We build spraying drones for contractors who fly them all season and pay for their own repairs. I need a complete propulsion unit for one arm: the arm tube with motor, speed control, propeller and navigation light, taking pack power and a throttle signal at its inner end. A hard landing or worn blades shouldn't ground a machine for a day, so a mechanic must be able to change blades or a motor with hex keys and no soldering. It's a middle-priced product. Plan on 1,500 a year of the counterclockwise hand; the other hand comes later.

Each unit has to hover with 7.5 kg all flight long and give bursts of 150 N for climbs and gusts, on no more than 2.9 kW from our 14-cell pack (51.8 V nominal, 61 V full). The pack has its own fuse and anti-spark plug. The frame is laid out for 762 mm propeller discs and takes a carbon tube 40 mm outside, 37 mm inside and 540 mm long. Our harness ends in an XT60 and a keyed three-pole signal plug at 2.54 mm pitch, with pulses of 1,100 to 1,940 microseconds out and motor speed back. Keep the usual propeller face: 10 mm spigot, four M3 on a 31 mm circle. Complete with tube it may weigh 1.7 kg. Stay within 95 mm above and 25 mm below the tube's centreline. For the truck rack, nothing may reach more than 100 mm to either side of the arm or 70 mm outboard of the propeller's axis. It works in 40 °C air, in dust and spray, and gets hosed down every evening.

We turn, mill and assemble in house. Outside we have regular suppliers for castings, forgings, extrusions, pressings, sheet work, plastic and rubber moulding, composites, motor winding, circuit boards, heat treatment and plating.

The designer's answer:

## What the thrust asks of the arm

Hovering takes 7.5 × 9.81 = 74 N. Through a 762 mm disc (0.456 m²) the ideal power is 74 × √(74 / (2 × 1.225 × 0.456)) = 600 W. Blades that reach 70% of the ideal need about 860 W, or 2.7 N m at 3,000 rpm. At 4,200 rpm the same propeller gives about 143 N for 5.2 N m. That is 2.3 kW at the shaft and about 2.9 kW from the pack. The full 150 N would take about 3.1 kW, so the brief's burst and its power limit collide. I keep to the power limit. Within it, 150 N needs blades that reach 76% of the ideal (1.74 of 2.3 kW), which I cannot promise. In 40 °C air, 8% thinner, 4,200 rpm gives only 132 N, and 150 N takes 3.2 kW. Before release you must choose: may a burst draw 3.2 kW, with motor and controller reworked for 5.5 N m at 4,500 rpm, and blades and hub proved above today's 4,400 rpm ceiling, or will 132 N do? The model does not have that rework.

Two loads size the structure:

- **Arm:** 150 N × 0.596 m = 89 N m at the tube's inner end. The 40 × 37 mm tube has a section modulus of 1,680 mm³, so it sees 53 MPa.
- **Blade pull:** about 82 g, centred 160 mm from the axis, at the 4,400 rpm ceiling: 0.082 × 461² × 0.16 = 2.8 kN. This governs the hub.

## Choosing the layout

| Question | Option | Result |
|---|---|---|
| Drive | Direct outrunner | Chosen: 5.2 N m with no gears |
| | 4:1 gears | Motor needs only 1.3 N m, but turns at 16,800 rpm and adds gears and oil seals in the spray |
| Controller | Under the motor | Chosen: metal case in the propeller's wash |
| | Inside the tube | 46 W shut in a 37 mm carbon bore |
| | At the inner end | Three motor leads over half a metre long, and a second sealed case |
| Propeller | Two folding blades | Chosen: they lie back along the arm |
| | Fixed | Turned along the arm, it reaches 381 mm outboard; 70 is allowed |
| Tube joint | Split clamp | Chosen: sets the motor upright, and a broken tube can be changed |
| | Bonded | A broken tube scraps the base |

## A flat motor that cools itself

The stator is 82 mm across and 17.5 mm high, with 36 wound teeth facing 42 magnets. Peak torque asks for an air-gap shear of 5.2 / (2π × 0.041² × 0.0175) = 28 kPa. The winding is sized for 2.9 N m continuously, against 2.7 needed. At 5.2 N m and 4,200 rpm it needs an estimated 45 V of the 48 V that the bridge can give.

Vanes under the rotor cap draw air up through the open carrier and the windings, and throw it out of 18 vents. The motor is therefore open and relies on varnish and epoxy.

Two sealed 6001 bearings stand 11 mm apart, back to back. Thrust passes from the cap to the shaft's head, then through the screwed retainer to the lower bearing, which pushes up against a shoulder. No press fit or bond carries it. A wave washer preloads both bearings with 40 N. Torque goes from ring to cap to hub and bypasses the shaft.

## Holding 2.8 kN in a blade that folds

Each blade turns on a steel sleeve held at both ends, in the lower hub and in a bridge above. The sleeve also sets the 14.2 mm gap, so tightening the pivot screw cannot clamp the blade. An O-ring squeezed from 2.0 to 1.6 mm gives about 0.5 N m of friction; the blade's weight makes 0.082 × 9.81 × 0.125 = 0.1 N m. Posts on the lower hub stop each blade about 95° either side of spread; with both folded to one side, the tips meet a little sooner.

The blade's eye is 13 mm thick and has (26.5 − 10) × 13 = 215 mm² across the middle of the pivot, a mean of 13 MPa. With a 9 mm eye and a neck to match, the peak, where the outer flutes of the neck start, is estimated at 82 MPa under 2.7 kN. That blade would break at about 3.6 kN, only a third above its pull. Eye and neck are therefore 13/9 as thick, which lowers the peak to 82 × 9/13 × 2.8/2.7 = 59 MPa, against about 110 for moist glass-filled nylon.

## Getting the controller's heat out

Six MOSFETs lie on top of the board, against the base's motor pad, through a thermal pad squeezed to 0.75 mm. Gap filler 3 mm thick joins the copper beside them to the same metal. Capacitors, terminals and sockets face down to the finned cover. The estimate in 40 °C air is 81 °C at the MOSFETs at rated torque, and 120 °C after three minutes of full thrust. A thermistor cuts the power back beyond that. At full thrust the eight capacitors carry 26 A of ripple against a rated 24, so a ninth must be added before release.

## Pieces at 1,500 a year

| Piece | Material | Process and what it asks |
|---|---|---|
| Base | 6061-T6 | Milled; bay corners of 4.2 mm radius suit an 8 mm cutter |
| Cover, stator carrier, rotor cap | 6061-T6 | Turned, then milled; the carrier's bearing seats share one chucking |
| Lower hub, hub bridge | 6061-T6 | Milled; each piece's pivot bores in one set-up |
| Shaft | Stainless 420 | Turned, hardened, ground |
| Spacer, retainer, pivot sleeves | Stainless 303 | Turned |
| Rotor ring | Mild steel S235 | Turned from tube, nickel plated; carries the magnets' flux |
| Laminations | Steel M270-35A | Stamped; 75,000 a year pay for a progressive die |
| Blades | PA6-GF30 | Injection moulded; 1° draft, cored root and neck |
| Lens | PC | Injection moulded; 2 mm plate, 1° draft on the window |
| Cable seal, grommets | Silicone | Compression moulded |
| Cable clamp; friction washers | 5052-H32; acetal | Laser cut |
| Thermal pad | Silicone | Die cut |
| Power and light boards | FR4 | Etched, assembled, varnished |

A die-cast base would need a tool, and its socket, seats and threads would still be machined, so I mill it.

Bought in are the tube, bearings, magnets, wire, wave washer, seals, screws, connectors, electronic components and the strap for the rack, which is packed loose and not modelled.

## Leads, assembly and repair

Two 12 AWG leads and a signal cable run inside the tube, with 120 mm of slack to draw the plugs out. A silicone seal under a screwed plate closes the base round them and takes their pull; a tug of 50 N is to be tested. Three motor leads pass the deck in grommets. At the board, all five heavy leads end in ring lugs on M4 terminals.

The thermal pad, the wet gap filler and the finished board, still without leads, go into the base first, followed by the lamp and the supply harness. The finished motor is screwed on from inside, through four holes in the board. Then come the lugs, cover, propeller and tube.

For a motor change, the cover comes off, then three phase lugs and four motor screws; the propeller moves across with its four M3 screws. For blades, two pivot screws free the bridge; they are changed as a balanced pair.

## Check against the brief

| Target | Verdict |
|---|---|
| Hover with 7.5 kg | Not shown: 2.7 of 2.9 N m leaves 7%, on an assumed blade efficiency; the winding's temperature at 40 °C has to be worked out, then tested |
| 150 N bursts | Missed: about 143 N, or 132 in 40 °C air |
| 2.9 kW | Not shown: 55 A × 51.8 V = 2.85 kW is an estimate only 2% under; the controller must cap its input |
| 61 V pack | Met: MOSFETs and capacitors are rated 100 V |
| 762 mm disc | Met: 2 × (35.5 + 345.5) |
| Tube, plugs, propeller face | Met: 40 × 37 × 540 mm; XT60, three keyed poles at 2.54 mm; 10 mm spigot, four M3 on 31 mm |
| Throttle pulses in, speed back | Both pass through optocouplers on the board; to be tested |
| Navigation light | Board and lens are drawn, LEDs not yet; you have to name colour and brightness |
| 1.7 kg | Met by estimate: 1.37 kg, perhaps 1.5; to be weighed |
| 95 mm above, 25 below | Met at rest: 89.5 and 22; the blade tips have 13 mm left to rise under full thrust, which is to be worked out and tested |
| Rack: 100 mm sideways, 70 outboard | Met: 82 and 59, with the hub square to the arm and the blades folded back parallel; nothing locks the rotor, so a 450 mm hook-and-loop strap, packed with each unit, holds them to the tube and comes off before flight |
| Hex keys, no soldering | Met for blades and motor, by 2.5 and 3 mm keys; hours per change, with threadlocker curing, are to be measured |
| 40 °C, dust, spray, hosing | To be tested |
| Middle price | Not costed: to be priced at 1,500 a year, against a target you have to name |

Weak spots, all still open:

- **Blade strength:** the estimated peak reaches the material's strength at 110 / 59 × 2.8 = 5.2 kN. The first mouldings are to be pulled to 5 kN, and voids in so thick an eye could use up the difference. No unit is released before mouldings have held the 5 kN. The peak leaves out thrust bending, heat, creep and fatigue; they have to be worked out first, and the neck thickened if they need it.
- **Iron loss:** 0.35 mm laminations need 50 sheets where 0.2 mm would need 88, but eddy loss is about three times as high, at 1,470 Hz; it counts in the winding's heat.
- **Voltage:** a pack below 51.8 × 45 / 48 = 49 V cuts into the burst thrust; the lowest voltage for bursts is yours to name.
- **Clamp:** thrust does not twist it, since motor and tube axes cross. Its grip of about 80 N m is an estimate, so a guide hole allows an anti-twist rivet; a twist test is to decide on it.
- **Repairs:** a changed board needs fresh gap filler, and the lower bearing is bonded in; will your customers take that?

design.py (build123d, millimetres) builds the pieces and their assembly, and ends with product, the parts list, where each made piece names the folder of its shop programs. Its other words: bodies: what moves as one, the first standing still; joins: how the copies of a body hold; joints: a tree, each at 0 in the pose drawn; holds_by: the pair that keeps a setting, or hand, or load; stops: copies that meet at the end of a range; cables: drawn only; order: each copy with the way it comes from, and how far; show: about six seconds of the product at work; stands: false if it is held, hung or bolted down; mounted: what a wall, door or bench holds; part_of: the larger machine; in_place: wound, tied or threaded where it sits; yearly: how many are made in a year; spec: the ratings, loads, sizes and flows of such a product; drives: what moves each axis; tools: tool points with their payload. Part 1 of 2:

FILE: design.py
"""Arm propulsion module for a 14-cell agricultural multirotor, counterclockwise hand."""

import functools
import math
from bisect import bisect

from build123d import *


LEAD_IN = 0.3  # chamfer on seats, spigots and shaft ends
EDGE_BREAK = 0.2  # chamfer on turned rims that a hand meets; milled edges are tumbled
CORNER_R = 4.2  # inside corners, for an 8 mm cutter
SMALL_CORNER_R = 2.6  # inside corners, for a 5 mm cutter
CLEAR = {2: 2.4, 2.5: 2.9, 3: 3.4, 4: 4.5, 5: 5.5}  # clearance holes
PITCH = {2: 0.4, 2.5: 0.45, 3: 0.5, 4: 0.7, 5: 0.8}
CAP_HEAD = {2: (3.8, 2, 1.5), 3: (5.5, 3, 2.5), 4: (7, 4, 3)}  # ISO 4762: across, high, key
BUTTON_HEAD = {2.5: (4.7, 1.4, 1.5), 3: (5.7, 1.65, 2), 4: (7.6, 2.2, 2.5), 5: (9.5, 2.75, 3)}  # ISO 7380

# Arm tube: standard 40 mm carbon tube
TUBE_D = 40
TUBE_WALL = 1.5
TUBE_L = 540

# Base: its origin is on the motor axis, in the underside
BASE_H = 24
DRUM_R = 45
DECK_EDGE = 0.5  # chamfer round the deck
ARM_H = BASE_H / 2  # the tube's axis
SLEEVE_R = 22
SOCKET_D = TUBE_D + 0.1
MOUTH_X = -105
SOCKET_END_X = -56
SLEEVE_END_R = 49  # where the sleeve's sloping end meets the deck
SLEEVE_END_SLOPE = 30
MOUTH_HALF = 22.5
NECK_HALF = 23.5
NECK_FILLET = 10
FLANGE_R = 47.5
FLANGE_T = 2
FLANGE_SWEEP = 60  # radius from the neck into the flange
FLANGE_RUN_OUT = 4
LUG_R = 5
LUG_XS = (-94, -81)
LUG_SINK_D, LUG_SINK = 7.5, 3.3
SLIT_W = 1
SLIT_SAW_R, SLIT_SAW_Y, SLIT_SAW_X = 20, 34.5, -81.5  # the slit ends in the saw's arc
SLIT_HOLE_D, SLIT_HOLE_X = 2, -65
WINDOW_XS = (-91, -71)
WINDOW_W, WINDOW_L = 10, 26
RIVET_HOLE_D = 3  # guides the drill for an anti-twist rivet that the aircraft's builder fits
RIVET_X = sum(WINDOW_XS) / 2
NOSE_HALF = 21
NOSE_R = 59
NOSE_BEVEL = 9.5
NOSE_CORNER = 2
TOE_X, TOE_Y, TOE_H = 51, 18.6, 3
LAMP_X, LAMP_HALF, LAMP_H = 46.5, 12.6, 13  # the lamp's room in the nose
BAY_R = 40.5  # controller bay
BAY_H = 20  # up to the motor pad
MOTOR_PAD_R = 28
DECK_T = 1.5
RIB_W = 8  # four ribs carry the motor pad, the board and the cover
DIAGONALS = (45, 135, 225, 315)
REBATE_R, REBATE_H = 43.6, 1.5
ORING_ID, ORING_CORD, ORING_GROOVE = 83, 1.5, 1.15
COVER_SCREW_R = 38.5
BOARD_SCREW_R = 30.5
BOARD_TAP, BOARD_DRILL = 5.2, 6  # blind, so that the deck stays shut
MOTOR_SCREW_R = 22  # four M4 on a 44 mm circle
SEAL_RING_ID, SEAL_RING_CORD, SEAL_RING_SINK = 4.5, 1, 0.75  # O-rings in the deck round the motor screws, which clamp metal on metal
SEAL_RING_OD = SEAL_RING_ID + 2 * SEAL_RING_CORD + 0.1
DOWEL_D, DOWEL_L, DOWEL_OUT, DOWEL_R = 2, 6, 2, 27.2  # clocks the motor on the deck
DOWEL_HOLE_D, DOWEL_ROOM = 2.1, 0.5  # in the deck
TAP_DEPTH, TAP_ROOM = {2.5: 5, 3: 7.5, 4: 9, 5: 11}, 2.5  # full thread in blind holes, and what is drilled past it
PILOT_D, PILOT_H, PILOT_RECESS = 34, 1.5, 2
PILOT_LEAD_IN = 0.6  # clears the fillet at the pilot's root
PHASE_R, PHASE_ANGLES = 36, (20, 0, -20)  # the motor's leads
GROMMET_HOLE, GROMMET_SQUEEZE, GROMMET_D, GROMMET_LIP, GROMMET_L = 7.5, 0.35, 10, 1.5, 4  # the hole passes a lead's lug
SEAL_D, SEAL_L, SEAL_SQUEEZE, CABLE_WAY_D = 18, 8, 0.7, 15
SEAL_NOSE, SEAL_TAIL, SEAL_GRIP = 3, 7.5, 0.2  # the nose lines the cable clamp, and the tail the cable way; holes are tight on their leads
SEAL_PROUD = 0.6  # the cable clamp presses this much of the seal into its seat, as in a gland
GLAND_L, GLAND_W, GLAND_T, GLAND_BORE, GLAND_SCREW_Y = 35, 21, 2, 14, 13  # the cable clamp, inside the tube's end
SUPPLY_D, SIGNAL_D, PHASE_D, LAMP_LEAD_D = 4.4, 2.5, 3.4, 1.1  # the motor's leads are thin-wall 12 AWG for 200 C, and take the same lug as the supply's
SUPPLY_Y, SUPPLY_DZ, SIGNAL_DZ = 3, 1.6, -3.5  # the leads in the seal
SUPPLY_PLUG, SIGNAL_PLUG = (15.6, 8.2, 16), (7.8, 2.6, 14)
SLACK_R, SLACK_PITCH, SLACK_TURNS = 15, 110, 3.5  # the leads lie coiled in the tube: 120 mm to draw the plugs out
PLUG_BEVEL, PLUG_PIN = 2.6, 3.6  # standard XT60

# Cover: it fits every way round
COVER_R, COVER_T = REBATE_R - 0.1, 2
FIN_ROOT_R, FIN_TIP_R, FIN_BEVEL = 34, 27, 4
FIN_H = SLEEVE_R - ARM_H + REBATE_H - COVER_T  # the fins end level with the sleeve
FIN_T, FIN_GAP, FIN_COUNT = 1.5, 5, 10
SEAL_WASHER = (3.6, 7.5, 1)  # bonded seal
VENT_HOLE_D, MEMBRANE_D, MEMBRANE_T = 2, 7.6, 0.3  # the bay breathes through a membrane

# Controller: the MOSFETs face the motor pad; capacitors, terminals and sockets face the cover
FET_L, FET_W, FET_T, FET_SPAN = 10.4, 9.9, 2.3, 11.7  # standard TOLL package: its tab is soldered over vias, and its top lies on the thermal pad
FET_PITCH = 11
FET_YS = [(2.5 - k) * FET_PITCH for k in range(6)]
PAD_W, PAD_L, PAD_CORNER, PAD_T, PAD_SQUEEZE = 15, 68, 2, 1, 0.25
FILLER_W = 21  # gap filler on the bridge's copper beside the MOSFETs; it stops short of the terminals' and the motor's screws
FILLER_NOTCH_X, FILLER_NOTCHES = -8.5, [(-35, -20.5), (-7.5, 3), (20.5, 35)]  # from y to y, it leaves each leg's shunt and ceramic capacitor free
POWER_PLAY, POWER_T = 0.8, 1.6
LEDGE_H = BAY_H - PAD_T + PAD_SQUEEZE - FET_T
POWER_H = LEDGE_H - POWER_T  # its underside
POWER_FLAT_X = 30.5  # the motor's leads come down past this edge
POWER_NOTCH_X, POWER_NOTCH_W, POWER_CORNER = -28.1, 18, 2  # the supply's lugs lie in this notch
ACCESS_D = 8.4  # the motor screws and their key pass through the board
CAPACITOR_D, CAPACITOR_H = 10, 12.5
CAPACITOR_SPOTS = [(0, y) for y in FET_YS] + [(-12.3, 0), (-12.3, -28.3)]
TERMINAL_W, TERMINAL_H, TERMINAL_HOLE = 7, 3.5, 4.3
TERMINAL_PITCH, TERMINAL_PIN, TERMINAL_PIN_L, TERMINAL_PIN_HOLE = 5.87, 1.1, 2.5, 1.85
SUPPLY_TERMINALS = [(-22.9, y) for y in (6, -6)]
PHASE_TERMINALS = [(12.8, y) for y in (FET_YS[0], 0, FET_YS[-1])]
TERMINALS = SUPPLY_TERMINALS + PHASE_TERMINALS
TONGUE_W, TONGUE_T, BARREL_FROM, BARREL_TO, BARREL_WALL = 6.6, 0.8, 6.3, 13, 0.8  # the leads' ring lugs, from the screw's axis
BARREL_SAG = 0.45  # the insulating sleeve stands out past the tongue
SIGNAL_SOCKET, LAMP_SOCKET = (-10.2, 28.5), (22.5, -7.6)
GH_PITCH, GH_FRONT, GH_BACK, GH_H, GH_WALL = 1.25, 2.45, -1.6, 4.25, 0.8  # standard JST GH
GH_PLUG_L, GH_BARB = 5.7, 0.3

# Lamp
LENS_T, LENS_DRAFT, LENS_PLAY = 2, 1, 0.2
LENS_SCREW = (50, 15.6)
LENS_BACK_X = 44  # the plate laps over the lamp room's wall
LENS_FLUTES, LENS_FLUTE_R = 7, 0.8
LIGHT_W, LIGHT_H, LIGHT_T = 19.6, 12, 1
LIGHT_SCREW = (7, 2.6)  # from the board's middle
LIGHT_HOLE_D, LIGHT_LEAD_Y = 6, 1.4  # passes its two leads with their plug
LIGHT_TAP, LIGHT_DRILL = 3.8, 4.8  # blind, so that the bay stays shut
POTTING_L = 5
LIGHT_Z = LAMP_H / 2

# Stator: the carrier's origin is on the deck
BEARING_ID, BEARING_OD, BEARING_W, BEARING_SPLIT = 12, 28, 8, 17.1  # 6001
BEARING_SEAT_R = (BEARING_OD + 0.03) / 2  # the lower bearing is bonded, as aluminium would lose a press fit when hot; the upper one slides
LOW_BEARING_H, TOP_BEARING_H = 4, 23
SHOULDER_D = 25
WAVE_ID, WAVE_OD, WAVE_T, WAVE_H = 23, 27.6, 0.3, 1.4  # 3.4 high when free: 40 N through both bearings, and 2 N more or less for 0.1 of tolerance
SHIM_ID, SHIM_T = 22, 0.5  # keeps the wave washer off the aluminium
TOP_SHOULDER_H = TOP_BEARING_H - WAVE_H - SHIM_T
COLUMN_R = 16.5
COLUMN_H = TOP_BEARING_H + BEARING_W
FOOT_R, FOOT_H, FOOT_ARM_W = 29.5, 5.5, 9
FLOOR_H = 10
RIM_R, RIM_W, RIM_TOP = 45, 2, 9
SPOKES, SPOKE_W = 6, 3
STACK_H = 13  # the shoulder that the stack stands on
STACK_SHOULDER_R = 31.3
STATOR_BORE_R, SEAT_PLAY, SEAT_WALL = 30, 0.05, 2
KEY_R, KEY_DEPTH, KEY_PLAY, KEYS = 4, 1, 0.1, 3
SLOTS, STATOR_R, YOKE_R = 36, 41, 32
TOOTH_W, SHOE_T, SLOT_MOUTH = 3.2, 1, 1.8
SHEET_T, SHEETS = 0.35, 50
STACK_L = SHEET_T * SHEETS
SLOT_COAT, TIP_COAT = 0.15, 0.05  # epoxy in the slots and on both ends of the stack, and on the faces of the teeth
END_TURN = 2.5

# Rotor
RING_D, RING_H, RING_WALL = 90, 24, 1.5
RING_GAP = 1  # above the carrier's rim
RING_BORE_R = RING_D / 2 - RING_WALL
POLES, MAGNET_W, MAGNET_L, AIR_GAP, BOND = 42, 5, 18, 0.5, 0.05
MAGNET_PLAY = 0.1  # to each finger
SHAFT_PRESS, RING_PRESS = 0.04, 0.1  # interference on a diameter
SPIGOT_H, FINGER_H, SPIGOT_WALL = 3, 2, 1.2
BAND_R, BAND_H = 45.5, 1
VENTS, VENT_H, VANE_T, VENT_PHASE = 18, 6, 1.2, 15
VENT_CUTTER_R, VENT_CUTTER_AT = 6, 47.2  # the vents end in a slot cutter's arc
LID_R, LID_T = 47.5, 1.2
CROWN_R, CAP_H = 22, 9.5
VANE_FOOT, VANE_ROOT_R = 2.5, 21
SKIRT_R, SKIRT_T = 17.5, 1.5  # keeps water from the top bearing
BOSS_R, BOSS_DROP = 8, 3  # it stands on the upper bearing's inner ring
SPACER_D, SHAFT_SHORT = 16, 0.6  # the retainer clamps the inner rings and never meets the shaft
COLLAR_D, COLLAR_T, SPACER_LEAD_IN = SHOULDER_D - 0.8, 1.5, 0.5  # the collar keeps the spacer on the axis until the shaft comes
PUTTY_L, PUTTY_H, PUTTY_T = 8, 2, 1  # in the ring below the magnets; the balancing machine gives its size and place
RETAINER_T, RETAINER_EDGE = 2.5, 0.2
SHAFT_HEAD_D, SHAFT_HEAD_H, SHAFT_FILLET = 16, 2.5, 0.8  # the head lies below the propeller face by the spigot's fillet
SHAFT_SINK_R = SHAFT_HEAD_D / 2 + 0.1
CENTRE_D, CENTRE_H = 10, 3  # standard propeller face: 10 mm spigot, four M3 on a 31 mm circle
HUB_SCREW_R = 15.5

# Hub
PIVOT_X = 35.5
HUB_END_R = 13.5
HUB_H, HUB_TIP_T = 9.5, 5
HUB_FOOT_X, HUB_SLOPE_X = 17, 38
HUB_BLOCK_X, HUB_BLOCK_Y = 20.5, 15
POST_W, POST_L, POST_H = 4.5, 8.5, 7
POST_BACK_W = 7  # thicker under the bridge
HUB_SINK_D, HUB_SINK = 6, 3.5
SCALLOP_R, SCALLOP_DEPTH = 6.5, 4
BRIDGE_H, BRIDGE_FLANGE_T = 5.5, 1.5
BRIDGE_WAIST, BRIDGE_EAR, BRIDGE_END = (12.5, 6.6), (20, 13), (42.5, 4.2)
BRIDGE_EAR_R = 5
BRIDGE_SLOT = (21, 6)
BRIDGE_POCKET_X, BRIDGE_POCKET = 20.8, (15, 10)
PIVOT_D, PIVOT_PLAY, PIVOT_PRESS, PIVOT_GRIP = 10, 0.2, 0.04, 4.7  # free in the blade, pressed through the lower hub
PIVOT_HEAD_D, PIVOT_HEAD_H, PIVOT_SINK_D = 13, 1.5, 13.5  # under the lower hub
PIVOT_SEAT_D, PIVOT_SEAT_L, PIVOT_SEAT_PLAY = 9.5, 2.5, 0.06  # the sleeve's end stands on the floor of this seat in the bridge
WASHER_BORE, WASHER_D, WASHER_T = 10.2, 24, 0.5
ROOT_PLAY = 0.2  # the friction ring takes it up
FRICTION_ID, FRICTION_CORD, FRICTION_GROOVE = 16, 2, 1.4  # 20% squeeze: about 150 N and 0.5 N m, against 0.1 N m of the blade's weight
FRICTION_RS = (7.8, 10.4)  # its groove in the lower hub
STEEL_WASHER_T = 0.8

# Blade: its origin is on the pivot, in the middle of the root; the span runs along +y
ROOT_R, ROOT_T = 13.3, 13  # the eye carries the blade's centrifugal load
HUB_GAP = ROOT_T + 2 * WASHER_T + ROOT_PLAY
BLADE_L = 345.5  # 762 mm swept
BLADE_DRAFT = 1
ROOT_CORES, ROOT_CORE_R, ROOT_CORE_D, ROOT_CORE_DEPTH = 12, 9.2, 1.5, 5.5  # blind holes core the eye at its neutral fibre, under the upper washer
FLUTE_W, FLUTE_END_Y, FLUTE_WEB = 2.4, 40, 4.5  # the neck is cored out from below
FLUTES = [(-8.5, 12, -11.5), (-3, 13.5, -4.5), (2.5, 13.5, 2.5), (8.5, 12, 9.5)]  # x and y at the root, x at the far end
BLADE_ROWS = [  # y; leading edge x, z; trailing edge x, z; thickness, edge land, camber
    (0, -12.8, 0, 12.8, 0, 12, 8.1, 0),
    (14, -13.2, 0, 13.2, 0, 12, 8.1, 0),
    (22, -14.6, 1, 15.5, -1.5, 10.7, 5.8, 0.4),
    (30, -16.4, 2.5, 21, -4, 9.3, 3.5, 1),
    (40, -18.7, 4.5, 30.5, -7.5, 7.4, 1.8, 2),
    (50, -20.6, 6.2, 38, -10.5, 6, 1, 2.8),
    (62, -22.5, 7.5, 43.5, -13, 5.1, 0.8, 3.4),
    (76, -23.9, 8, 46, -14, 4.7, 0.8, 3.6),
    (90, -24.5, 8, 46.5, -13.3, 4.5, 0.8, 3.6),
    (130, -25, 7.5, 42.6, -9.5, 4.2, 0.8, 3.3),
    (190, -24, 6.3, 32.5, -4.7, 3.7, 0.8, 2.7),
    (250, -22.1, 6, 23.7, -1, 3.1, 0.8, 2.1),
    (305, -19.3, 6.3, 16.8, 1.7, 2.5, 0.8, 1.5),
    (328, -17.8, 6.6, 15.6, 2.8, 2.2, 0.8, 1.2),
    (348, -16.4, 9.5, 15.6, 6.5, 1.6, 0.8, 0.8),  # the tip turns up
]
BLADE_TIP = [(-19, 337), (-16, 342.5), (-8, BLADE_L), (0, 344.5), (8, 341), (14, 335), (18, 328)]

ARM_Z = SLEEVE_R
BASE_Z = ARM_Z - ARM_H
DECK_Z = BASE_Z + BASE_H
STACK_Z = DECK_Z + STACK_H
RING_Z = DECK_Z + RIM_TOP + RING_GAP
CAP_Z = RING_Z + RING_H
SHAFT_Z = DECK_Z + LOW_BEARING_H + SHAFT_SHORT
HUB_Z = CAP_Z + CAP_H
BRIDGE_Z = HUB_Z + HUB_H + HUB_GAP
BLADE_Z = BRIDGE_Z - WASHER_T - ROOT_T / 2
POWER_Z = BASE_Z + POWER_H
TERMINAL_Z = POWER_Z - TERMINAL_H
TUBE_END_X = SOCKET_END_X - TUBE_L
HUB_ANGLE = 29
FOLDS = (-2.3, 2.7)  # each blade, from square to the hub
LEAD_STOP, TRAIL_STOP = 95.5, 95.1  # from spread, until the leading or the trailing edge meets a post

UP = (Align.CENTER, Align.CENTER, Align.MIN)
DOWN = (Align.CENTER, Align.CENTER, Align.MAX)
OUTWARD = (Align.MIN, Align.CENTER)


def polar(radius, angle):
    return radius * math.cos(math.radians(angle)), radius * math.sin(math.radians(angle))


def spots(radius, angles=DIAGONALS):
    return [polar(radius, a) for a in angles]


def both_sides(*points):
    return [(x, side * y) for x, y in points for side in (1, -1)]


def corners(sketch, points):
    """The sketch's corners that lie nearest to the points."""
    return [sketch.vertices().sort_by_distance((x, y, 0))[0] for x, y in points]


def on_circle(radius, y):
    return math.sqrt(radius**2 - y**2)


def half_section(points):
    """The face that a round piece is revolved from, as (radius, z)."""
    with BuildSketch(Plane.XZ) as section:
        Polygon(*points, align=None)
    return section.sketch


def ring_section(inner, outer, height, edge=LEAD_IN):
    with BuildSketch(Plane.XZ) as section:
        with Locations((inner, 0)):
            Rectangle(outer - inner, height, align=Align.MIN)
        if edge:
            chamfer(section.vertices(), edge)
    return section.sketch


def windows(inner, outer, count, web, corner, start=0):
    """Openings between two radii, parted by straight webs."""
    with BuildSketch() as sketch:
        with Locations(Rot(Z=start)):
            Circle(outer)
            Circle(inner, mode=Mode.SUBTRACT)
        with PolarLocations(0, count, start):
            Rectangle(outer + 1, web, align=OUTWARD, mode=Mode.SUBTRACT)
        fillet(sketch.vertices(), corner)
    return sketch.sketch


# ---------------------------------------------------------------- base

LUG_SPOTS = both_sides(*[(x, NECK_HALF) for x in LUG_XS])
GLAND_SPOTS = [(side * GLAND_SCREW_Y, 0) for side in (1, -1)]
DOWEL_SPOT = polar(DOWEL_R, DIAGONALS[0])


@functools.cache
def base_outline(flanged):
    """The plan of the base: through its flanges, or through the waist between them."""
    first, second = LUG_XS
    with BuildSketch() as plan:
        Circle(NOSE_R)
        Rectangle(NOSE_R + 1, 2 * NOSE_HALF, align=OUTWARD, mode=Mode.INTERSECT)
        Circle(DRUM_R)
        if flanged:
            with BuildLine():
                ThreePointArc((0, FLANGE_R), (-FLANGE_R, 0), (0, -FLANGE_R))
                Polyline((0, -FLANGE_R), (2 * FLANGE_RUN_OUT, FLANGE_R - 2 * DRUM_R), (2 * FLANGE_RUN_OUT, 2 * DRUM_R - FLANGE_R), (0, FLANGE_R))
            make_face()
        with Locations((first, 0)):
            Rectangle(-first, 2 * NECK_HALF, align=OUTWARD)
        with Locations((MOUTH_X, 0)):
            Rectangle(first - MOUTH_X, 2 * MOUTH_HALF, align=OUTWARD)
        with Locations(*LUG_SPOTS):
            Circle(LUG_R)
        with Locations(*both_sides((first, NECK_HALF + 1))):
            Rectangle(second - first, 2, align=OUTWARD)
        drum = FLANGE_R if flanged else DRUM_R
        fillet(corners(plan, both_sides((-on_circle(drum, NECK_HALF), NECK_HALF))), FLANGE_SWEEP if flanged else NECK_FILLET)
        fillet(corners(plan, both_sides((first - LUG_R, MOUTH_HALF), (second + LUG_R, NECK_HALF), (on_circle(DRUM_R, NOSE_HALF), NOSE_HALF))), CORNER_R)
        fillet(corners(plan, both_sides((on_circle(NOSE_R, NOSE_HALF), NOSE_HALF))), NOSE_CORNER)
        if flanged:
            fillet(corners(plan, both_sides((FLANGE_RUN_OUT, DRUM_R))), CORNER_R)
        waist = NECK_HALF + on_circle(LUG_R + CORNER_R, (second - first) / 2)
        for side in (1, -1):  # the hollow between two lugs
            Polygon((first, side * NECK_HALF), ((first + second) / 2, side * waist), (second, side * NECK_HALF), align=None)
        with Locations(*both_sides(((first + second) / 2, waist))):
            Circle(CORNER_R, mode=Mode.SUBTRACT)
    return plan.sketch


@functools.cache
def bay_outline(rib_end, pad=0):
    """The controller bay, less four ribs whose round ends are centred at rib_end."""
    with BuildSketch() as plan:
        with Locations(Rot(Z=45)):
            Circle(BAY_R)
            if pad:
                Circle(pad, mode=Mode.SUBTRACT)
        with PolarLocations(rib_end, 4, 45):
            Circle(RIB_W / 2, mode=Mode.SUBTRACT)
            if rib_end < COVER_SCREW_R:
                Rectangle(BAY_R, RIB_W, align=OUTWARD, mode=Mode.SUBTRACT)
        fillet(plan.vertices().filter_by(lambda v: any(abs(math.hypot(v.X, v.Y) - r) < 0.01 for r in (BAY_R, pad))), CORNER_R)
    return plan.sketch


@functools.cache
def deck_pockets():
    """The deck is thinned ahead of and behind the motor pad; across the arm it stays thick, and takes the MOSFETs' heat to the drum."""
    with BuildSketch() as plan:
        add(bay_outline(MOTOR_PAD_R - RIB_W, MOTOR_PAD_R).faces().filter_by(lambda face: abs(face.center().Y) < 1))
    return plan.sketch


@functools.cache
def lamp_outline():
    with BuildSketch() as plan:
        with Locations((LAMP_X, 0)):
            Rectangle(NOSE_R + 6 - LAMP_X, 2 * LAMP_HALF, align=OUTWARD)
        fillet(plan.vertices().group_by(Axis.X)[0], SMALL_CORNER_R)
    return plan.sketch


@functools.cache
def toe_outline():
    """Two toes under the nose guard the lens."""
    with BuildSketch() as plan:
        with Locations(*both_sides((TOE_X, TOE_Y + 5))):
            Rectangle(10, 10, align=OUTWARD)
        add(base_outline(True), mode=Mode.INTERSECT)
    return plan.sketch


@functools.cache
def make_base():
    reach = (SLEEVE_R - ARM_H + 1) * math.tan(math.radians(SLEEVE_END_SLOPE))
    along_arm = lambda x: Plane((x, 0, ARM_H), x_dir=(0, 1, 0), z_dir=(1, 0, 0))
    with BuildPart() as sleeve:
        with Locations(along_arm(MOUTH_X)):
            Cylinder(SLEEVE_R, -MOUTH_X - BAY_R, align=UP)
        revolve(half_section([(0, ARM_H - SLEEVE_R - 1), (SLEEVE_END_R + reach, ARM_H - SLEEVE_R - 1), (SLEEVE_END_R, 0), (SLEEVE_END_R, BASE_H),
                              (SLEEVE_END_R + reach, ARM_H + SLEEVE_R + 1), (0, ARM_H + SLEEVE_R + 1)]), Axis.Z, mode=Mode.SUBTRACT)
    with BuildPart() as base:
        extrude(base_outline(False), BASE_H)
        extrude(base_outline(True), FLANGE_T)
        extrude(Pos(Z=BASE_H - FLANGE_T) * base_outline(True), FLANGE_T)
        chamfer(base.edges().group_by(Axis.Z)[-1].filter_by(lambda edge: edge.center().X > MOUTH_X + 1), DECK_EDGE)
        extrude(toe_outline(), -TOE_H)
        add(sleeve.part)
        bevel = half_section([(NOSE_R - NOSE_BEVEL - 1, BASE_H + 1), (NOSE_R + 1, BASE_H - NOSE_BEVEL - 1), (NOSE_R + 1, BASE_H + 1)])
        revolve(Rot(Z=-40) * bevel, Axis.Z, 80, mode=Mode.SUBTRACT)

        # tube socket, and the way for the leads
        with Locations(along_arm(MOUTH_X)):
            Cylinder(SOCKET_D / 2, SOCKET_END_X - MOUTH_X, align=UP, mode=Mode.SUBTRACT)
            Cone(SOCKET_D / 2 + LEAD_IN, SOCKET_D / 2, LEAD_IN, align=UP, mode=Mode.SUBTRACT)
        with Locations(along_arm(SOCKET_END_X)):
            Cylinder(SEAL_D / 2, SEAL_L, align=UP, mode=Mode.SUBTRACT)
            Cylinder(CABLE_WAY_D / 2, -SOCKET_END_X - BAY_R + 2, align=UP, mode=Mode.SUBTRACT)
            with Locations(*GLAND_SPOTS):
                Cylinder(1.5, TAP_DEPTH[3] + TAP_ROOM, align=UP, mode=Mode.SUBTRACT)  # M3

        # clamp
        with BuildSketch(Plane.XY.offset(ARM_H)):
            with Locations(*both_sides((SLIT_SAW_X - 20, SLIT_SAW_Y))):
                SlotCenterToCenter(40, 2 * SLIT_SAW_R)
        extrude(amount=SLIT_W / 2, both=True, mode=Mode.SUBTRACT)
        with Locations((SLIT_HOLE_X, 0, ARM_H)):
            Cylinder(SLIT_HOLE_D / 2, 2 * NECK_HALF + 2, rotation=(90, 0, 0), mode=Mode.SUBTRACT)
        with Locations(*LUG_SPOTS):
            Cylinder(2, ARM_H, align=UP, mode=Mode.SUBTRACT)  # M4
            with Locations((0, 0, ARM_H)):
                Cylinder(CLEAR[4] / 2, ARM_H, align=UP, mode=Mode.SUBTRACT)
            with Locations((0, 0, BASE_H)):
                Cylinder(LUG_SINK_D / 2, LUG_SINK, align=DOWN, mode=Mode.SUBTRACT)
        with BuildSketch(Plane.XY.offset(BASE_H)):
            with Locations(*[(x, 0) for x in WINDOW_XS]):
                SlotOverall(WINDOW_L, WINDOW_W, rotation=90)
            with Locations((RIVET_X, 0)):
                Circle(RIVET_HOLE_D / 2)
        extrude(amount=SLEEVE_R, mode=Mode.SUBTRACT)

        # controller bay
        Cylinder(REBATE_R, REBATE_H, align=UP, mode=Mode.SUBTRACT)
        revolve(ring_section(ORING_ID / 2, REBATE_R, REBATE_H + ORING_GROOVE, 0), Axis.Z, mode=Mode.SUBTRACT)
        extrude(bay_outline(COVER_SCREW_R), LEDGE_H, mode=Mode.SUBTRACT)
        extrude(bay_outline(BOARD_SCREW_R), BAY_H, mode=Mode.SUBTRACT)
        extrude(deck_pockets(), BASE_H - DECK_T, mode=Mode.SUBTRACT)
        with Locations(*[(*p, REBATE_H) for p in spots(COVER_SCREW_R)]):
            Cylinder(1.5, TAP_DEPTH[3] + TAP_ROOM, align=UP, mode=Mode.SUBTRACT)  # M3
        with Locations(*[(*p, LEDGE_H) for p in spots(BOARD_SCREW_R)]):
            Cylinder(1.5, BOARD_DRILL, align=UP, mode=Mode.SUBTRACT)  # M3

        # motor face
        with Locations((0, 0, BASE_H)):
            Cylinder(PILOT_D / 2, PILOT_RECESS, align=DOWN, mode=Mode.SUBTRACT)
            Cone(PILOT_D / 2, PILOT_D / 2 + PILOT_LEAD_IN, PILOT_LEAD_IN, align=DOWN, mode=Mode.SUBTRACT)
            with Locations(*spots(MOTOR_SCREW_R)):
                CounterBoreHole(CLEAR[4] / 2, SEAL_RING_OD / 2, SEAL_RING_SINK, BASE_H - BAY_H)
            with Locations(DOWEL_SPOT):
                Cylinder(DOWEL_HOLE_D / 2, DOWEL_OUT + DOWEL_ROOM, align=DOWN, mode=Mode.SUBTRACT)
            with Locations(*spots(PHASE_R, PHASE_ANGLES)):
                Cylinder(GROMMET_HOLE / 2, DECK_T, align=DOWN, mode=Mode.SUBTRACT)

        # lamp room
        extrude(lamp_outline(), LAMP_H, mode=Mode.SUBTRACT)
        with Locations(*both_sides(LENS_SCREW)):
            Cylinder(1.25, TAP_DEPTH[2.5] + TAP_ROOM, align=UP, mode=Mode.SUBTRACT)  # M2.5
        with Locations(Plane((LAMP_X, 0, LIGHT_Z + LIGHT_SCREW[1]), x_dir=(0, 1, 0), z_dir=(1, 0, 0))):
            Cylinder(LIGHT_HOLE_D / 2, LAMP_X - BAY_R + 1, align=DOWN, mode=Mode.SUBTRACT)
            with Locations((LIGHT_SCREW[0], 0), (-LIGHT_SCREW[0], 0)):
                Cylinder(1, LIGHT_DRILL, align=DOWN, mode=Mode.SUBTRACT)  # M2
    return base.part


FIN_YS = [(k - (FIN_COUNT - 1) / 2) * (FIN_T + FIN_GAP) for k in range(FIN_COUNT)]


def make_cover():
    """Closes the bay, and adds its fins to the base, on which it lies metal on metal; its origin is in its inner face."""
    with BuildPart() as cover:
        revolve(half_section([(0, -COVER_T), (FIN_ROOT_R, -COVER_T), (FIN_ROOT_R, FIN_BEVEL - COVER_T - FIN_H), (FIN_TIP_R, -COVER_T - FIN_H), (0, -COVER_T - FIN_H)]), Axis.Z)
        with BuildSketch(Plane.XY.offset(-COVER_T)):
            with Locations(*[(0, y) for y in FIN_YS]):
                Rectangle(2 * COVER_R, FIN_T)
        extrude(amount=-FIN_H, mode=Mode.INTERSECT)
        revolve(half_section([(0, 0), (COVER_R - LEAD_IN, 0), (COVER_R, -LEAD_IN), (COVER_R, LEAD_IN - COVER_T), (COVER_R - LEAD_IN, -COVER_T), (0, -COVER_T)]), Axis.Z)
        with Locations(*spots(COVER_SCREW_R)):
            Cylinder(CLEAR[3] / 2, COVER_T, align=DOWN, mode=Mode.SUBTRACT)
        Cylinder(VENT_HOLE_D / 2, COVER_T, align=DOWN, mode=Mode.SUBTRACT)
    return cover.part


def make_thermal_pad():
    with BuildPart() as pad:
        with BuildSketch():
            RectangleRounded(PAD_W, PAD_L, PAD_CORNER)
        extrude(amount=PAD_T)
    return pad.part


SEAL_HOLES = [(x, y, d - SEAL_GRIP) for x, y, d in ((SUPPLY_Y, SUPPLY_DZ, SUPPLY_D), (-SUPPLY_Y, SUPPLY_DZ, SUPPLY_D), (0, SIGNAL_DZ, SIGNAL_D))]


def make_cable_seal():
    """Grips the three leads and is squeezed in its bore."""
    nose, plug, tail, end = GLAND_BORE / 2 - 0.1, SEAL_D / 2 + SEAL_SQUEEZE, CABLE_WAY_D / 2 - 0.1, SEAL_L + SEAL_TAIL
    with BuildPart() as seal:
        revolve(half_section([(0, -SEAL_NOSE), (nose - 0.2, -SEAL_NOSE), (nose, -SEAL_PROUD), (plug, -SEAL_PROUD), (plug, SEAL_L - 1.2), (plug - 1.2, SEAL_L),
                              (tail, SEAL_L), (tail - 0.2, end), (0, end)]), Axis.Z)
        for x, y, d in SEAL_HOLES:
            with Locations((x, y, -SEAL_NOSE)):
                Cylinder(d / 2, end + SEAL_NOSE, align=UP, mode=Mode.SUBTRACT)
    return seal.part


@functools.cache
def gland_outline():
    with BuildSketch() as plan:
        SlotOverall(GLAND_L, GLAND_W)
        Circle(GLAND_BORE / 2, mode=Mode.SUBTRACT)
        with Locations(*GLAND_SPOTS):
            Circle(CLEAR[3] / 2, mode=Mode.SUBTRACT)
    return plan.sketch


def make_cable_clamp():
    """Shuts the seal in its seat and squeezes it onto the leads, which takes their pull."""
    with BuildPart() as clamp:
        extrude(gland_outline(), GLAND_T)
    return clamp.part


GROMMET_BORE = PHASE_D - SEAL_GRIP


def make_grommet():
    """Seals a motor lead in the deck; its shank swells again below the deck, and holds it there."""
    bore, shank, lip = GROMMET_BORE / 2, GROMMET_HOLE / 2 + GROMMET_SQUEEZE, GROMMET_D / 2
    with BuildPart() as grommet:
        revolve(half_section([(bore, GROMMET_LIP), (lip, GROMMET_LIP), (lip, 0), (shank, 0), (shank, 1 - GROMMET_L), (shank - 0.7, -GROMMET_L), (bore, -GROMMET_L)]), Axis.Z)
    return grommet.part


@functools.cache
def power_outline():
    with BuildSketch() as plan:
        with Locations(Rot(Z=45)):
            Circle(BAY_R - POWER_PLAY)
        with Locations(*spots(COVER_SCREW_R)):
            Circle(RIB_W / 2 + POWER_PLAY, mode=Mode.SUBTRACT)
        with Locations((POWER_FLAT_X, 0)):
            Rectangle(BAY_R, 2 * BAY_R, align=OUTWARD, mode=Mode.SUBTRACT)
        with Locations((POWER_NOTCH_X - BAY_R, 0)):
            Rectangle(BAY_R, POWER_NOTCH_W, align=OUTWARD, mode=Mode.SUBTRACT)
        fillet(plan.vertices().filter_by(lambda v: v.X < 0 and abs(math.hypot(v.X, v.Y) - BAY_R + POWER_PLAY) < 0.01 or v.X > 0 and abs(v.Y) > POWER_FLAT_X), CORNER_R - POWER_PLAY)
        fillet(corners(plan, both_sides((POWER_NOTCH_X, POWER_NOTCH_W / 2), (POWER_FLAT_X, polar(COVER_SCREW_R, DIAGONALS[0])[1]))), POWER_CORNER)
        with Locations(*spots(MOTOR_SCREW_R)):
            Circle(ACCESS_D / 2, mode=Mode.SUBTRACT)
    return plan.sketch


def make_power_board():
    with BuildPart() as board:
        extrude(power_outline(), POWER_T)
        with Locations(*spots(BOARD_SCREW_R)):
            Cylinder(3.2 / 2, POWER_T, align=UP, mode=Mode.SUBTRACT)
        with Locations(*TERMINALS):
            Cylinder(TERMINAL_HOLE / 2, POWER_T, align=UP, mode=Mode.SUBTRACT)
            with GridLocations(TERMINAL_PITCH, TERMINAL_PITCH, 2, 2):
                Cylinder(TERMINAL_PIN_HOLE / 2, POWER_T, align=UP, mode=Mode.SUBTRACT)
    return board.part


@functools.cache
def light_outline():
    with BuildSketch() as plan:
        RectangleRounded(LIGHT_W, LIGHT_H, 1)
    return plan.sketch


LIGHT_SCREW_SPOTS = [(side * LIGHT_SCREW[0], LIGHT_SCREW[1]) for side in (1, -1)]


def make_light_board():
    with BuildPart() as board:
        extrude(light_outline(), LIGHT_T)
        with Locations(*LIGHT_SCREW_SPOTS):
            Cylinder(2.2 / 2, LIGHT_T, align=UP, mode=Mode.SUBTRACT)
    return board.part


@functools.cache
def make_lens():
    """A fluted window on a plate that closes the nose from below; it shares the base's origin."""
    height, half = LAMP_H - LENS_PLAY, LAMP_HALF - LENS_PLAY
    lean = height * math.tan(math.radians(LENS_DRAFT))
    with BuildPart() as lens:
        revolve(half_section([(NOSE_R - LENS_T, 0), (NOSE_R, 0), (NOSE_R - lean, height), (NOSE_R - LENS_T + lean, height)]), Axis.Z)
        with BuildSketch(Plane.YZ):
            Trapezoid(2 * half, height, 90 - LENS_DRAFT, align=(Align.CENTER, Align.MIN))
        extrude(amount=NOSE_R + 1, mode=Mode.INTERSECT)
        with PolarLocations(NOSE_R - LENS_T + lean, LENS_FLUTES, -9, 18, endpoint=True):
            Cone(LENS_FLUTE_R + lean, LENS_FLUTE_R, height - 1, align=UP)
        with BuildSketch() as plate:
            with Locations((LENS_BACK_X, 0)):
                Rectangle(NOSE_R, 2 * (TOE_Y - LENS_PLAY), align=OUTWARD)
            Circle(NOSE_R, mode=Mode.INTERSECT)
            fillet(plate.vertices().group_by(Axis.X)[0], 2)
            with Locations(*both_sides(LENS_SCREW)):
                Circle(CLEAR[2.5] / 2, mode=Mode.SUBTRACT)
        extrude(amount=-LENS_T)
    return lens.part


# ---------------------------------------------------------------- stator

SEAT_R = STATOR_BORE_R - SEAT_PLAY
WELL_R = SEAT_R - SEAT_WALL
KEY_AT = STATOR_BORE_R + KEY_R - KEY_DEPTH


def carrier_outside():
    """From the pilot round the rim to the top of the stator's seat."""
    pilot, top = PILOT_D / 2 - 0.05, STACK_H + STACK_L
    return [(pilot - LEAD_IN, -PILOT_H), (pilot, LEAD_IN - PILOT_H), (pilot, 0), (FOOT_R, 0), (FOOT_R, FOOT_H), (RIM_R - LEAD_IN, FOOT_H), (RIM_R, FOOT_H + LEAD_IN),
            (RIM_R, RIM_TOP - EDGE_BREAK), (RIM_R - EDGE_BREAK, RIM_TOP), (STACK_SHOULDER_R, RIM_TOP), (STACK_SHOULDER_R, STACK_H), (SEAT_R, STACK_H),
            (SEAT_R, top - LEAD_IN), (SEAT_R - LEAD_IN, top)]


def carrier_windows():
    """Air comes in between the foot's arms, and rises through the well and between the spokes."""
    return (windows(PILOT_D / 2 + 0.5, WELL_R - 0.3, 4, FOOT_ARM_W, CORNER_R, 45), windows(STACK_SHOULDER_R + 0.7, RIM_R - RIM_W, SPOKES, SPOKE_W, CORNER_R, 180 / SPOKES),
            windows(PILOT_D / 2 + 0.5, FOOT_R + 10, 4, FOOT_ARM_W, CORNER_R, 45))


def make_stator_carrier():
    seat, shoulder, low_top = BEARING_SEAT_R, SHOULDER_D / 2, LOW_BEARING_H + BEARING_W
    inner, outer, foot = carrier_windows()
    with BuildPart() as carrier:
        revolve(half_section(carrier_outside() + [
            (WELL_R, STACK_H + STACK_L), (WELL_R, FLOOR_H), (COLUMN_R, FLOOR_H), (COLUMN_R, COLUMN_H), (seat + LEAD_IN, COLUMN_H), (seat, COLUMN_H - LEAD_IN),
            (seat, TOP_SHOULDER_H), (shoulder, TOP_SHOULDER_H), (shoulder, low_top), (seat, low_top), (seat, LOW_BEARING_H - 0.5), (seat + LEAD_IN, LOW_BEARING_H - 1),
            (seat + LEAD_IN, -PILOT_H)]), Axis.Z)
        extrude(foot, FOOT_H, mode=Mode.SUBTRACT)
        extrude(inner, FLOOR_H, mode=Mode.SUBTRACT)
        extrude(outer, RIM_TOP, mode=Mode.SUBTRACT)
        with Locations((0, 0, STACK_H)):
            with PolarLocations(KEY_AT - KEY_PLAY, KEYS):
                Cylinder(KEY_R, STACK_L, align=UP, mode=Mode.SUBTRACT)
        with Locations(*spots(MOTOR_SCREW_R)):
            Cylinder(2, FLOOR_H, align=UP, mode=Mode.SUBTRACT)  # M4
        with Locations(DOWEL_SPOT):
            Cylinder(DOWEL_D / 2, DOWEL_L - DOWEL_OUT + 2 * DOWEL_ROOM, align=UP, mode=Mode.SUBTRACT)
    return carrier.part


def slot_corners(coat=0):
    """One winding slot, on the x axis, from its root out through its mouth: in the bare steel, or inside a coat."""
    pitch, tooth, mouth, shoe = math.pi / SLOTS, TOOTH_W / 2 + coat, SLOT_MOUTH / 2 - coat, STATOR_R - SHOE_T - coat
    flank = lambda along: (along * math.cos(pitch) + tooth * math.sin(pitch), along * math.sin(pitch) - tooth * math.cos(pitch))
    half = [flank(YOKE_R + coat), flank(shoe - 0.3), (shoe + 0.2, mouth), (STATOR_R + 0.5, mouth)]
    return [(x, -y) for x, y in half] + half[::-1]


@functools.cache
def lamination_outline():
    with BuildSketch() as plan:
        Circle(STATOR_R)
        Circle(STATOR_BORE_R, mode=Mode.SUBTRACT)
        with PolarLocations(KEY_AT, KEYS):
            Circle(KEY_R)
        Circle(STATOR_R, mode=Mode.INTERSECT)
        with PolarLocations(0, SLOTS, 180 / SLOTS):
            Polygon(*slot_corners(), align=None, mode=Mode.SUBTRACT)
    return plan.sketch


def make_lamination():
    with BuildPart() as lamination:
        extrude(lamination_outline(), SHEET_T)
    return lamination.part


def make_slot_insulation():
    """The epoxy coat on the bonded stack: it insulates the winding, and keeps the cut edges from rusting."""
    with BuildPart() as coat:
        with BuildSketch(Plane.XY.offset(-SLOT_COAT)):
            Circle(STATOR_R + TIP_COAT)
            Circle(STACK_SHOULDER_R + 0.2, mode=Mode.SUBTRACT)
            with PolarLocations(0, SLOTS, 180 / SLOTS):
                Polygon(*slot_corners(SLOT_COAT), align=None, mode=Mode.SUBTRACT)
        extrude(amount=STACK_L + 2 * SLOT_COAT)
        extrude(lamination_outline(), STACK_L, mode=Mode.SUBTRACT)
    return coat.part


def make_coil():
    """Five turns of 8 x 0.4 mm enamelled wire round one coated tooth, which fill 49% of the slot; its origin is at the tooth's root."""
    start, end = SLOT_COAT + 0.05, STATOR_R - SHOE_T - SLOT_COAT - 0.4 - YOKE_R
    wide = lambda x: (YOKE_R + x) * math.tan(math.pi / SLOTS) - 0.1
    with BuildPart() as coil:
        for x in (start, end):
            with BuildSketch(Plane.YZ.offset(x)):
                RectangleRounded(2 * wide(x), STACK_L + 2 * END_TURN, 2.4)
        loft(ruled=True)
        Box(3 * end, TOOTH_W + 2 * SLOT_COAT, STACK_L + 2 * SLOT_COAT, mode=Mode.SUBTRACT)
    return coil.part


# ---------------------------------------------------------------- rotor

SPIGOT_R = RING_BORE_R + RING_PRESS / 2
CAP_INSIDE_R = RING_BORE_R - SPIGOT_WALL
CAP_FOOT = -SPIGOT_H - FINGER_H
LID_H = BAND_H + VENT_H
VENT_SWING = math.degrees(math.pi / VENTS - math.asin(VANE_T / 2 / BAND_R)
                          - math.acos((BAND_R**2 + VENT_CUTTER_AT**2 - VENT_CUTTER_R**2) / (2 * BAND_R * VENT_CUTTER_AT)))


def vane_pockets():
    return windows(VANE_ROOT_R, CAP_INSIDE_R, VENTS, VANE_T, SMALL_CORNER_R, VENT_PHASE)


def cap_rim():
    """From the ring's shoulder up the band and round the lid."""
    top = LID_H + LID_T
    return [(BAND_R - EDGE_BREAK, 0), (BAND_R, EDGE_BREAK), (BAND_R, LID_H), (LID_R - EDGE_BREAK, LID_H), (LID_R, LID_H + EDGE_BREAK), (LID_R, top - EDGE_BREAK), (LID_R - EDGE_BREAK, top)]


def make_rotor_cap():
    """A centrifugal fan under a lid; its origin is in the face that rests on the ring."""
    bore, head = BEARING_ID / 2, SHAFT_SINK_R
    with BuildPart() as cap:
        revolve(half_section([
            (bore, -BOSS_DROP), (BOSS_R, -BOSS_DROP), (BOSS_R, VANE_FOOT), (SKIRT_R, VANE_FOOT), (SKIRT_R, CAP_FOOT), (SKIRT_R + SKIRT_T, CAP_FOOT), (SKIRT_R + SKIRT_T, VANE_FOOT),
            (CAP_INSIDE_R, VANE_FOOT), (CAP_INSIDE_R, CAP_FOOT), (SPIGOT_R - LEAD_IN, CAP_FOOT), (SPIGOT_R, CAP_FOOT + LEAD_IN), (SPIGOT_R, 0), *cap_rim(), (CROWN_R, CAP_H),
            (head, CAP_H), (head, CAP_H - SHAFT_HEAD_H), (bore + LEAD_IN, CAP_H - SHAFT_HEAD_H), (bore, CAP_H - SHAFT_HEAD_H - LEAD_IN)]), Axis.Z)
        extrude(Pos(Z=VANE_FOOT) * vane_pockets(), LID_H - VANE_FOOT, mode=Mode.SUBTRACT)
        with BuildSketch(Plane.XY.offset(BAND_H)):
            with PolarLocations(0, VENTS, VENT_PHASE + 180 / VENTS):
                SlotArc(vent_path(), 2 * VENT_CUTTER_R)
        extrude(amount=VENT_H, mode=Mode.SUBTRACT)
        with Locations((0, 0, CAP_FOOT)):  # the fingers that are left space the magnets
            with PolarLocations(CAP_INSIDE_R + 0.5, POLES):
                Box(4, MAGNET_W + 2 * MAGNET_PLAY, FINGER_H, align=UP, mode=Mode.SUBTRACT)
        with Locations(*[(*p, VANE_FOOT) for p in spots(HUB_SCREW_R)]):
            Cylinder(1.5, CAP_H, align=UP, mode=Mode.SUBTRACT)  # M3
    return cap.part


def vent_path():
    return Edge.make_circle(VENT_CUTTER_AT, start_angle=-VENT_SWING, end_angle=VENT_SWING)


def make_rotor_ring():
    with BuildPart() as ring:
        revolve(ring_section(RING_BORE_R, RING_D / 2, RING_H), Axis.Z)
    return ring.part


def make_magnet():
    """Its origin is on the ring's bore, at its upper end."""
    with BuildPart() as magnet:
        with BuildSketch():
            with Locations((-RING_BORE_R, 0)):
                Circle(RING_BORE_R - BOND)
                Circle(STATOR_R + AIR_GAP, mode=Mode.SUBTRACT)
            Rectangle(10, MAGNET_W, mode=Mode.INTERSECT)
        extrude(amount=-MAGNET_L)
    return magnet.part


def make_balancing_putty():
    """Its origin is on the motor axis, in the ring's lower face."""
    with BuildPart() as putty:
        revolve(Pos(Z=2 * LEAD_IN) * ring_section(RING_BORE_R - PUTTY_T, RING_BORE_R, PUTTY_H, 0), Axis.Z, math.degrees(PUTTY_L / RING_BORE_R))
    return putty.part


def shaft_outside():
    """From the retainer's end up: journal, press seat for the cap, head, and the hub's spigot."""
    journal, seat, head, spigot = BEARING_ID / 2, (BEARING_ID + SHAFT_PRESS) / 2, SHAFT_HEAD_D / 2, CENTRE_D / 2 - 0.02
    seat_z, head_z, top = CAP_Z - BOSS_DROP - SHAFT_Z, HUB_Z - SHAFT_HEAD_H - SHAFT_Z, HUB_Z + CENTRE_H - SHAFT_Z
    return [(journal - LEAD_IN, 0), (journal, LEAD_IN), (journal, seat_z), (seat, seat_z), (seat, head_z), (head, head_z), (head, head_z + SHAFT_HEAD_H - SHAFT_FILLET),
            (spigot, head_z + SHAFT_HEAD_H - SHAFT_FILLET), (spigot, top - LEAD_IN), (spigot - LEAD_IN, top)]


def make_shaft():
    outside = shaft_outside()
    with BuildPart() as shaft:
        revolve(half_section([(0, 0), *outside, (0, outside[-1][1])]), Axis.Z)
        fillet(shaft.edges().filter_by(GeomType.CIRCLE).group_by(Axis.Z)[-3].sort_by(SortBy.RADIUS)[0], SHAFT_FILLET)
        Cylinder(2.5, TAP_DEPTH[5] + TAP_ROOM, align=UP, mode=Mode.SUBTRACT)  # M5
    return shaft.part


SPACER_L = TOP_BEARING_H - LOW_BEARING_H - BEARING_W
SPACER_BORE_R = BEARING_ID / 2 + 0.1

def spacer_outside():
    half = [(SPACER_D / 2 - LEAD_IN, 0), (SPACER_D / 2, LEAD_IN), (SPACER_D / 2, (SPACER_L - COLLAR_T) / 2), (COLLAR_D / 2, (SPACER_L - COLLAR_T) / 2)]
    return half + [(r, SPACER_L - z) for r, z in half[::-1]]


def make_bearing_spacer():
    bore, edge = SPACER_BORE_R, SPACER_LEAD_IN
    with BuildPart() as spacer:
        revolve(half_section([(bore, edge), (bore + edge, 0), *spacer_outside(), (bore + edge, SPACER_L), (bore, SPACER_L - edge)]), Axis.Z)
    return spacer.part


def make_retainer():
    with BuildPart() as retainer:
        Cylinder(SPACER_D / 2, RETAINER_T, align=UP)
        chamfer(retainer.edges().filter_by(GeomType.CIRCLE), RETAINER_EDGE)
        Cylinder(CLEAR[5] / 2, RETAINER_T, align=UP, mode=Mode.SUBTRACT)
    return retainer.part


# ---------------------------------------------------------------- propeller

PIVOTS = [(-PIVOT_X, 0), (PIVOT_X, 0)]
SCALLOP_SPOTS = both_sides((0, HUB_BLOCK_Y))


def all_round(*points):
    return both_sides(*points, *[(-x, y) for x, y in points])


@functools.cache
def hub_outline():
    with BuildSketch() as plan:
        SlotCenterToCenter(2 * PIVOT_X, 2 * HUB_END_R)
        Polygon(*[(x * s, y * s) for s in (1, -1) for x, y in ((HUB_BLOCK_X + 4, 12), (HUB_BLOCK_X, HUB_BLOCK_Y), (-HUB_BLOCK_X, HUB_BLOCK_Y), (-HUB_BLOCK_X - 4, 12))], align=None)
        fillet(corners(plan, all_round((HUB_BLOCK_X + 2, HUB_END_R))), CORNER_R)
    return plan.sketch


@functools.cache
def hub_posts():
    """The folded blades stop on these."""
    x, y = HUB_BLOCK_X, HUB_BLOCK_Y
    with BuildSketch() as plan:
        Polygon((x, y - POST_L), (x, y), (x - POST_W, y), (x - POST_BACK_W, y - POST_L), align=None)
        mirror(about=Plane.XZ)
        mirror(about=Plane.YZ)
    return plan.sketch


def make_lower_hub():
    """Its origin is in the foot that stands on the cap."""
    tip, end = HUB_H - HUB_TIP_T, PIVOT_X + HUB_END_R + 1
    with BuildPart() as hub:
        extrude(hub_outline(), HUB_H)
        with BuildSketch(Plane.XZ):
            for side in (1, -1):
                Polygon(*[(side * x, z) for x, z in ((HUB_FOOT_X, 0), (end, 0), (end, tip), (HUB_SLOPE_X, tip))][::side], align=None)
        extrude(amount=HUB_BLOCK_Y + 1, both=True, mode=Mode.SUBTRACT)
        extrude(Pos(Z=HUB_H) * hub_posts(), POST_H, dir=(0, 0, 1))
        with Locations((0, 0, HUB_H)):
            Cylinder(CENTRE_D / 2, HUB_H, align=DOWN, mode=Mode.SUBTRACT)
            with Locations(*SCALLOP_SPOTS):
                Cylinder(SCALLOP_R, SCALLOP_DEPTH, align=DOWN, mode=Mode.SUBTRACT)
            with Locations(*spots(HUB_SCREW_R)):
                CounterBoreHole(CLEAR[3] / 2, HUB_SINK_D / 2, HUB_SINK, HUB_H + 1)
            with Locations(*PIVOTS):
                Cylinder(PIVOT_D / 2, HUB_H, align=DOWN, mode=Mode.SUBTRACT)
                with Locations((0, 0, -PIVOT_GRIP)):
                    Cylinder(PIVOT_SINK_D / 2, HUB_H, align=DOWN, mode=Mode.SUBTRACT)
                    Cone(PIVOT_D / 2 + LEAD_IN, PIVOT_D / 2, LEAD_IN, align=UP, mode=Mode.SUBTRACT)
        with BuildSketch(Plane.XY.offset(HUB_H)):  # grooves for the friction rings
            with Locations(*PIVOTS):
                Circle(FRICTION_RS[1])
                Circle(FRICTION_RS[0], mode=Mode.SUBTRACT)
        extrude(amount=-FRICTION_GROOVE, mode=Mode.SUBTRACT)
    return hub.part


def mirrored_outline(quarter):
    right = [(x, -y) for x, y in quarter] + quarter[::-1]
    return right + [(-x, -y) for x, y in right]


@functools.cache
def bridge_outline(flange):
    """The plan of the bridge's rib, or of the thin flange that covers the blades' roots."""
    ear_x, ear_y = BRIDGE_EAR
    with BuildSketch() as plan:
        if flange:
            Polygon(*mirrored_outline([BRIDGE_WAIST, BRIDGE_EAR, (ear_x + 4, HUB_END_R), (PIVOT_X, HUB_END_R)]), align=None)
            with Locations(*PIVOTS):
                Circle(HUB_END_R)
        else:
            Polygon(*mirrored_outline([BRIDGE_WAIST, BRIDGE_EAR, BRIDGE_END]), align=None)
            fillet(corners(plan, all_round(BRIDGE_END)), 1)
        fillet(corners(plan, all_round(BRIDGE_EAR)), BRIDGE_EAR_R)
        fillet(corners(plan, all_round(BRIDGE_WAIST)), CORNER_R)
    return plan.sketch


@functools.cache
def bridge_pockets():
    with BuildSketch() as plan:
        SlotOverall(*BRIDGE_SLOT)
        with Locations((BRIDGE_POCKET_X, 0), (-BRIDGE_POCKET_X, 0)):
            RectangleRounded(*BRIDGE_POCKET, 3.5)
    return plan.sketch


def make_hub_bridge():
    with BuildPart() as bridge:
        extrude(bridge_outline(True), BRIDGE_FLANGE_T)
        extrude(bridge_outline(False), BRIDGE_H)
        extrude(bridge_pockets(), BRIDGE_H, mode=Mode.SUBTRACT)
        with Locations(*PIVOTS):
            Cylinder(CLEAR[4] / 2, BRIDGE_H, align=UP, mode=Mode.SUBTRACT)
            Cylinder(PIVOT_SEAT_D / 2, PIVOT_SEAT_L, align=UP, mode=Mode.SUBTRACT)
            Cone(PIVOT_SEAT_D / 2 + LEAD_IN, PIVOT_SEAT_D / 2, LEAD_IN, align=UP, mode=Mode.SUBTRACT)
    return bridge.part


def sleeve_outside():
    """From the head up: press seat in the lower hub, barrel for the blade, and the end that centres the bridge and sets the gap."""
    head, press, barrel, end = PIVOT_HEAD_D / 2, (PIVOT_D + PIVOT_PRESS) / 2, (PIVOT_D - PIVOT_PLAY) / 2, (PIVOT_SEAT_D - PIVOT_SEAT_PLAY) / 2
    foot, top = -PIVOT_GRIP - PIVOT_HEAD_H, HUB_GAP + PIVOT_SEAT_L
    return [(head - LEAD_IN, foot), (head, foot + LEAD_IN), (head, -PIVOT_GRIP), (press, -PIVOT_GRIP), (press, -LEAD_IN), (barrel, 0), (barrel, HUB_GAP - WASHER_T),
            (end, HUB_GAP), (end, top - LEAD_IN), (end - LEAD_IN, top)]


def make_pivot_sleeve():
    """Takes the blade's pull into both hub members, and is the pivot screw's nut; its origin is in the lower hub's upper face."""
    outside = sleeve_outside()
    with BuildPart() as sleeve:
        revolve(half_section([(0, outside[0][1]), *outside, (0, outside[-1][1])]), Axis.Z)
        with Locations((0, 0, outside[-1][1])):
            Cylinder(2, TAP_DEPTH[4] + TAP_ROOM, align=DOWN, mode=Mode.SUBTRACT)  # M4
    return sleeve.part


def make_friction_washer():
    return washer(WASHER_BORE, WASHER_D, WASHER_T)


def blade_row(y):
    """The sizes at y, on smooth curves through BLADE_ROWS that never overshoot them."""
    rates = [[(v - u) / (b[0] - a[0]) for u, v in zip(a, b)] for a, b in zip(BLADE_ROWS, BLADE_ROWS[1:])]
    slopes = [rates[0], *([2 * p * q / (p + q) if p * q > 0 else 0 for p, q in zip(a, b)] for a, b in zip(rates, rates[1:])), rates[-1]]
    k = min(bisect([row[0] for row in BLADE_ROWS], y), len(rates)) - 1
    h = BLADE_ROWS[k + 1][0] - BLADE_ROWS[k][0]
    t = (y - BLADE_ROWS[k][0]) / h
    return [(1 + 2 * t) * (1 - t) ** 2 * a + t * (1 - t) ** 2 * h * p + t * t * (3 - 2 * t) * b + t * t * (t - 1) * h * q
            for a, b, p, q in zip(BLADE_ROWS[k], BLADE_ROWS[k + 1], slopes[k], slopes[k + 1])]


CHORD_STEPS = [0, 0.015, 0.05, 0.11, 0.2, 0.32, 0.46, 0.6, 0.74, 0.87, 1]
BLADE_STATIONS = [0, 6, 12, 18, 24, 30, 37, 44, 52, 61, 71, 83, 97, 114, 135, 160, 188, 216, 244, 270, 292, 309, 322, 332, 340, BLADE_ROWS[-1][0]]


def blade_line(y, side):
    """Points from the leading to the trailing edge: side 1 on the back, -1 on the face, 0 on the mean line."""
    _, x0, z0, x1, z1, thick, land, camber = blade_row(y)
    foil = lambda s: 2.969 * math.sqrt(s) - 1.26 * s - 3.516 * s**2 + 2.843 * s**3 - 1.036 * s**4  # NACA four-digit
    arch = lambda s: 2.6 * s * (1 - s) * (2 - s)
    return [Vector(x0 + (x1 - x0) * s, y, z0 + (z1 - z0) * s + camber * arch(s) + side * (land + (thick - land) * foil(s)) / 2) for s in CHORD_STEPS]


def blade_back(x, y):
    """The height of the blade's back."""
    return min(blade_line(y, 1), key=lambda p: abs(p.X - x)).Z


def blade_section(y):
    back, face = blade_line(y, 1), blade_line(y, -1)
    knots = [math.sqrt(s) for s in CHORD_STEPS]
    return Wire([Edge.make_spline(back, parameters=knots), Edge.make_line(back[-1], face[-1]),
                 Edge.make_spline(face[::-1], parameters=[1 - k for k in knots[::-1]]), Edge.make_line(face[0], back[0])])
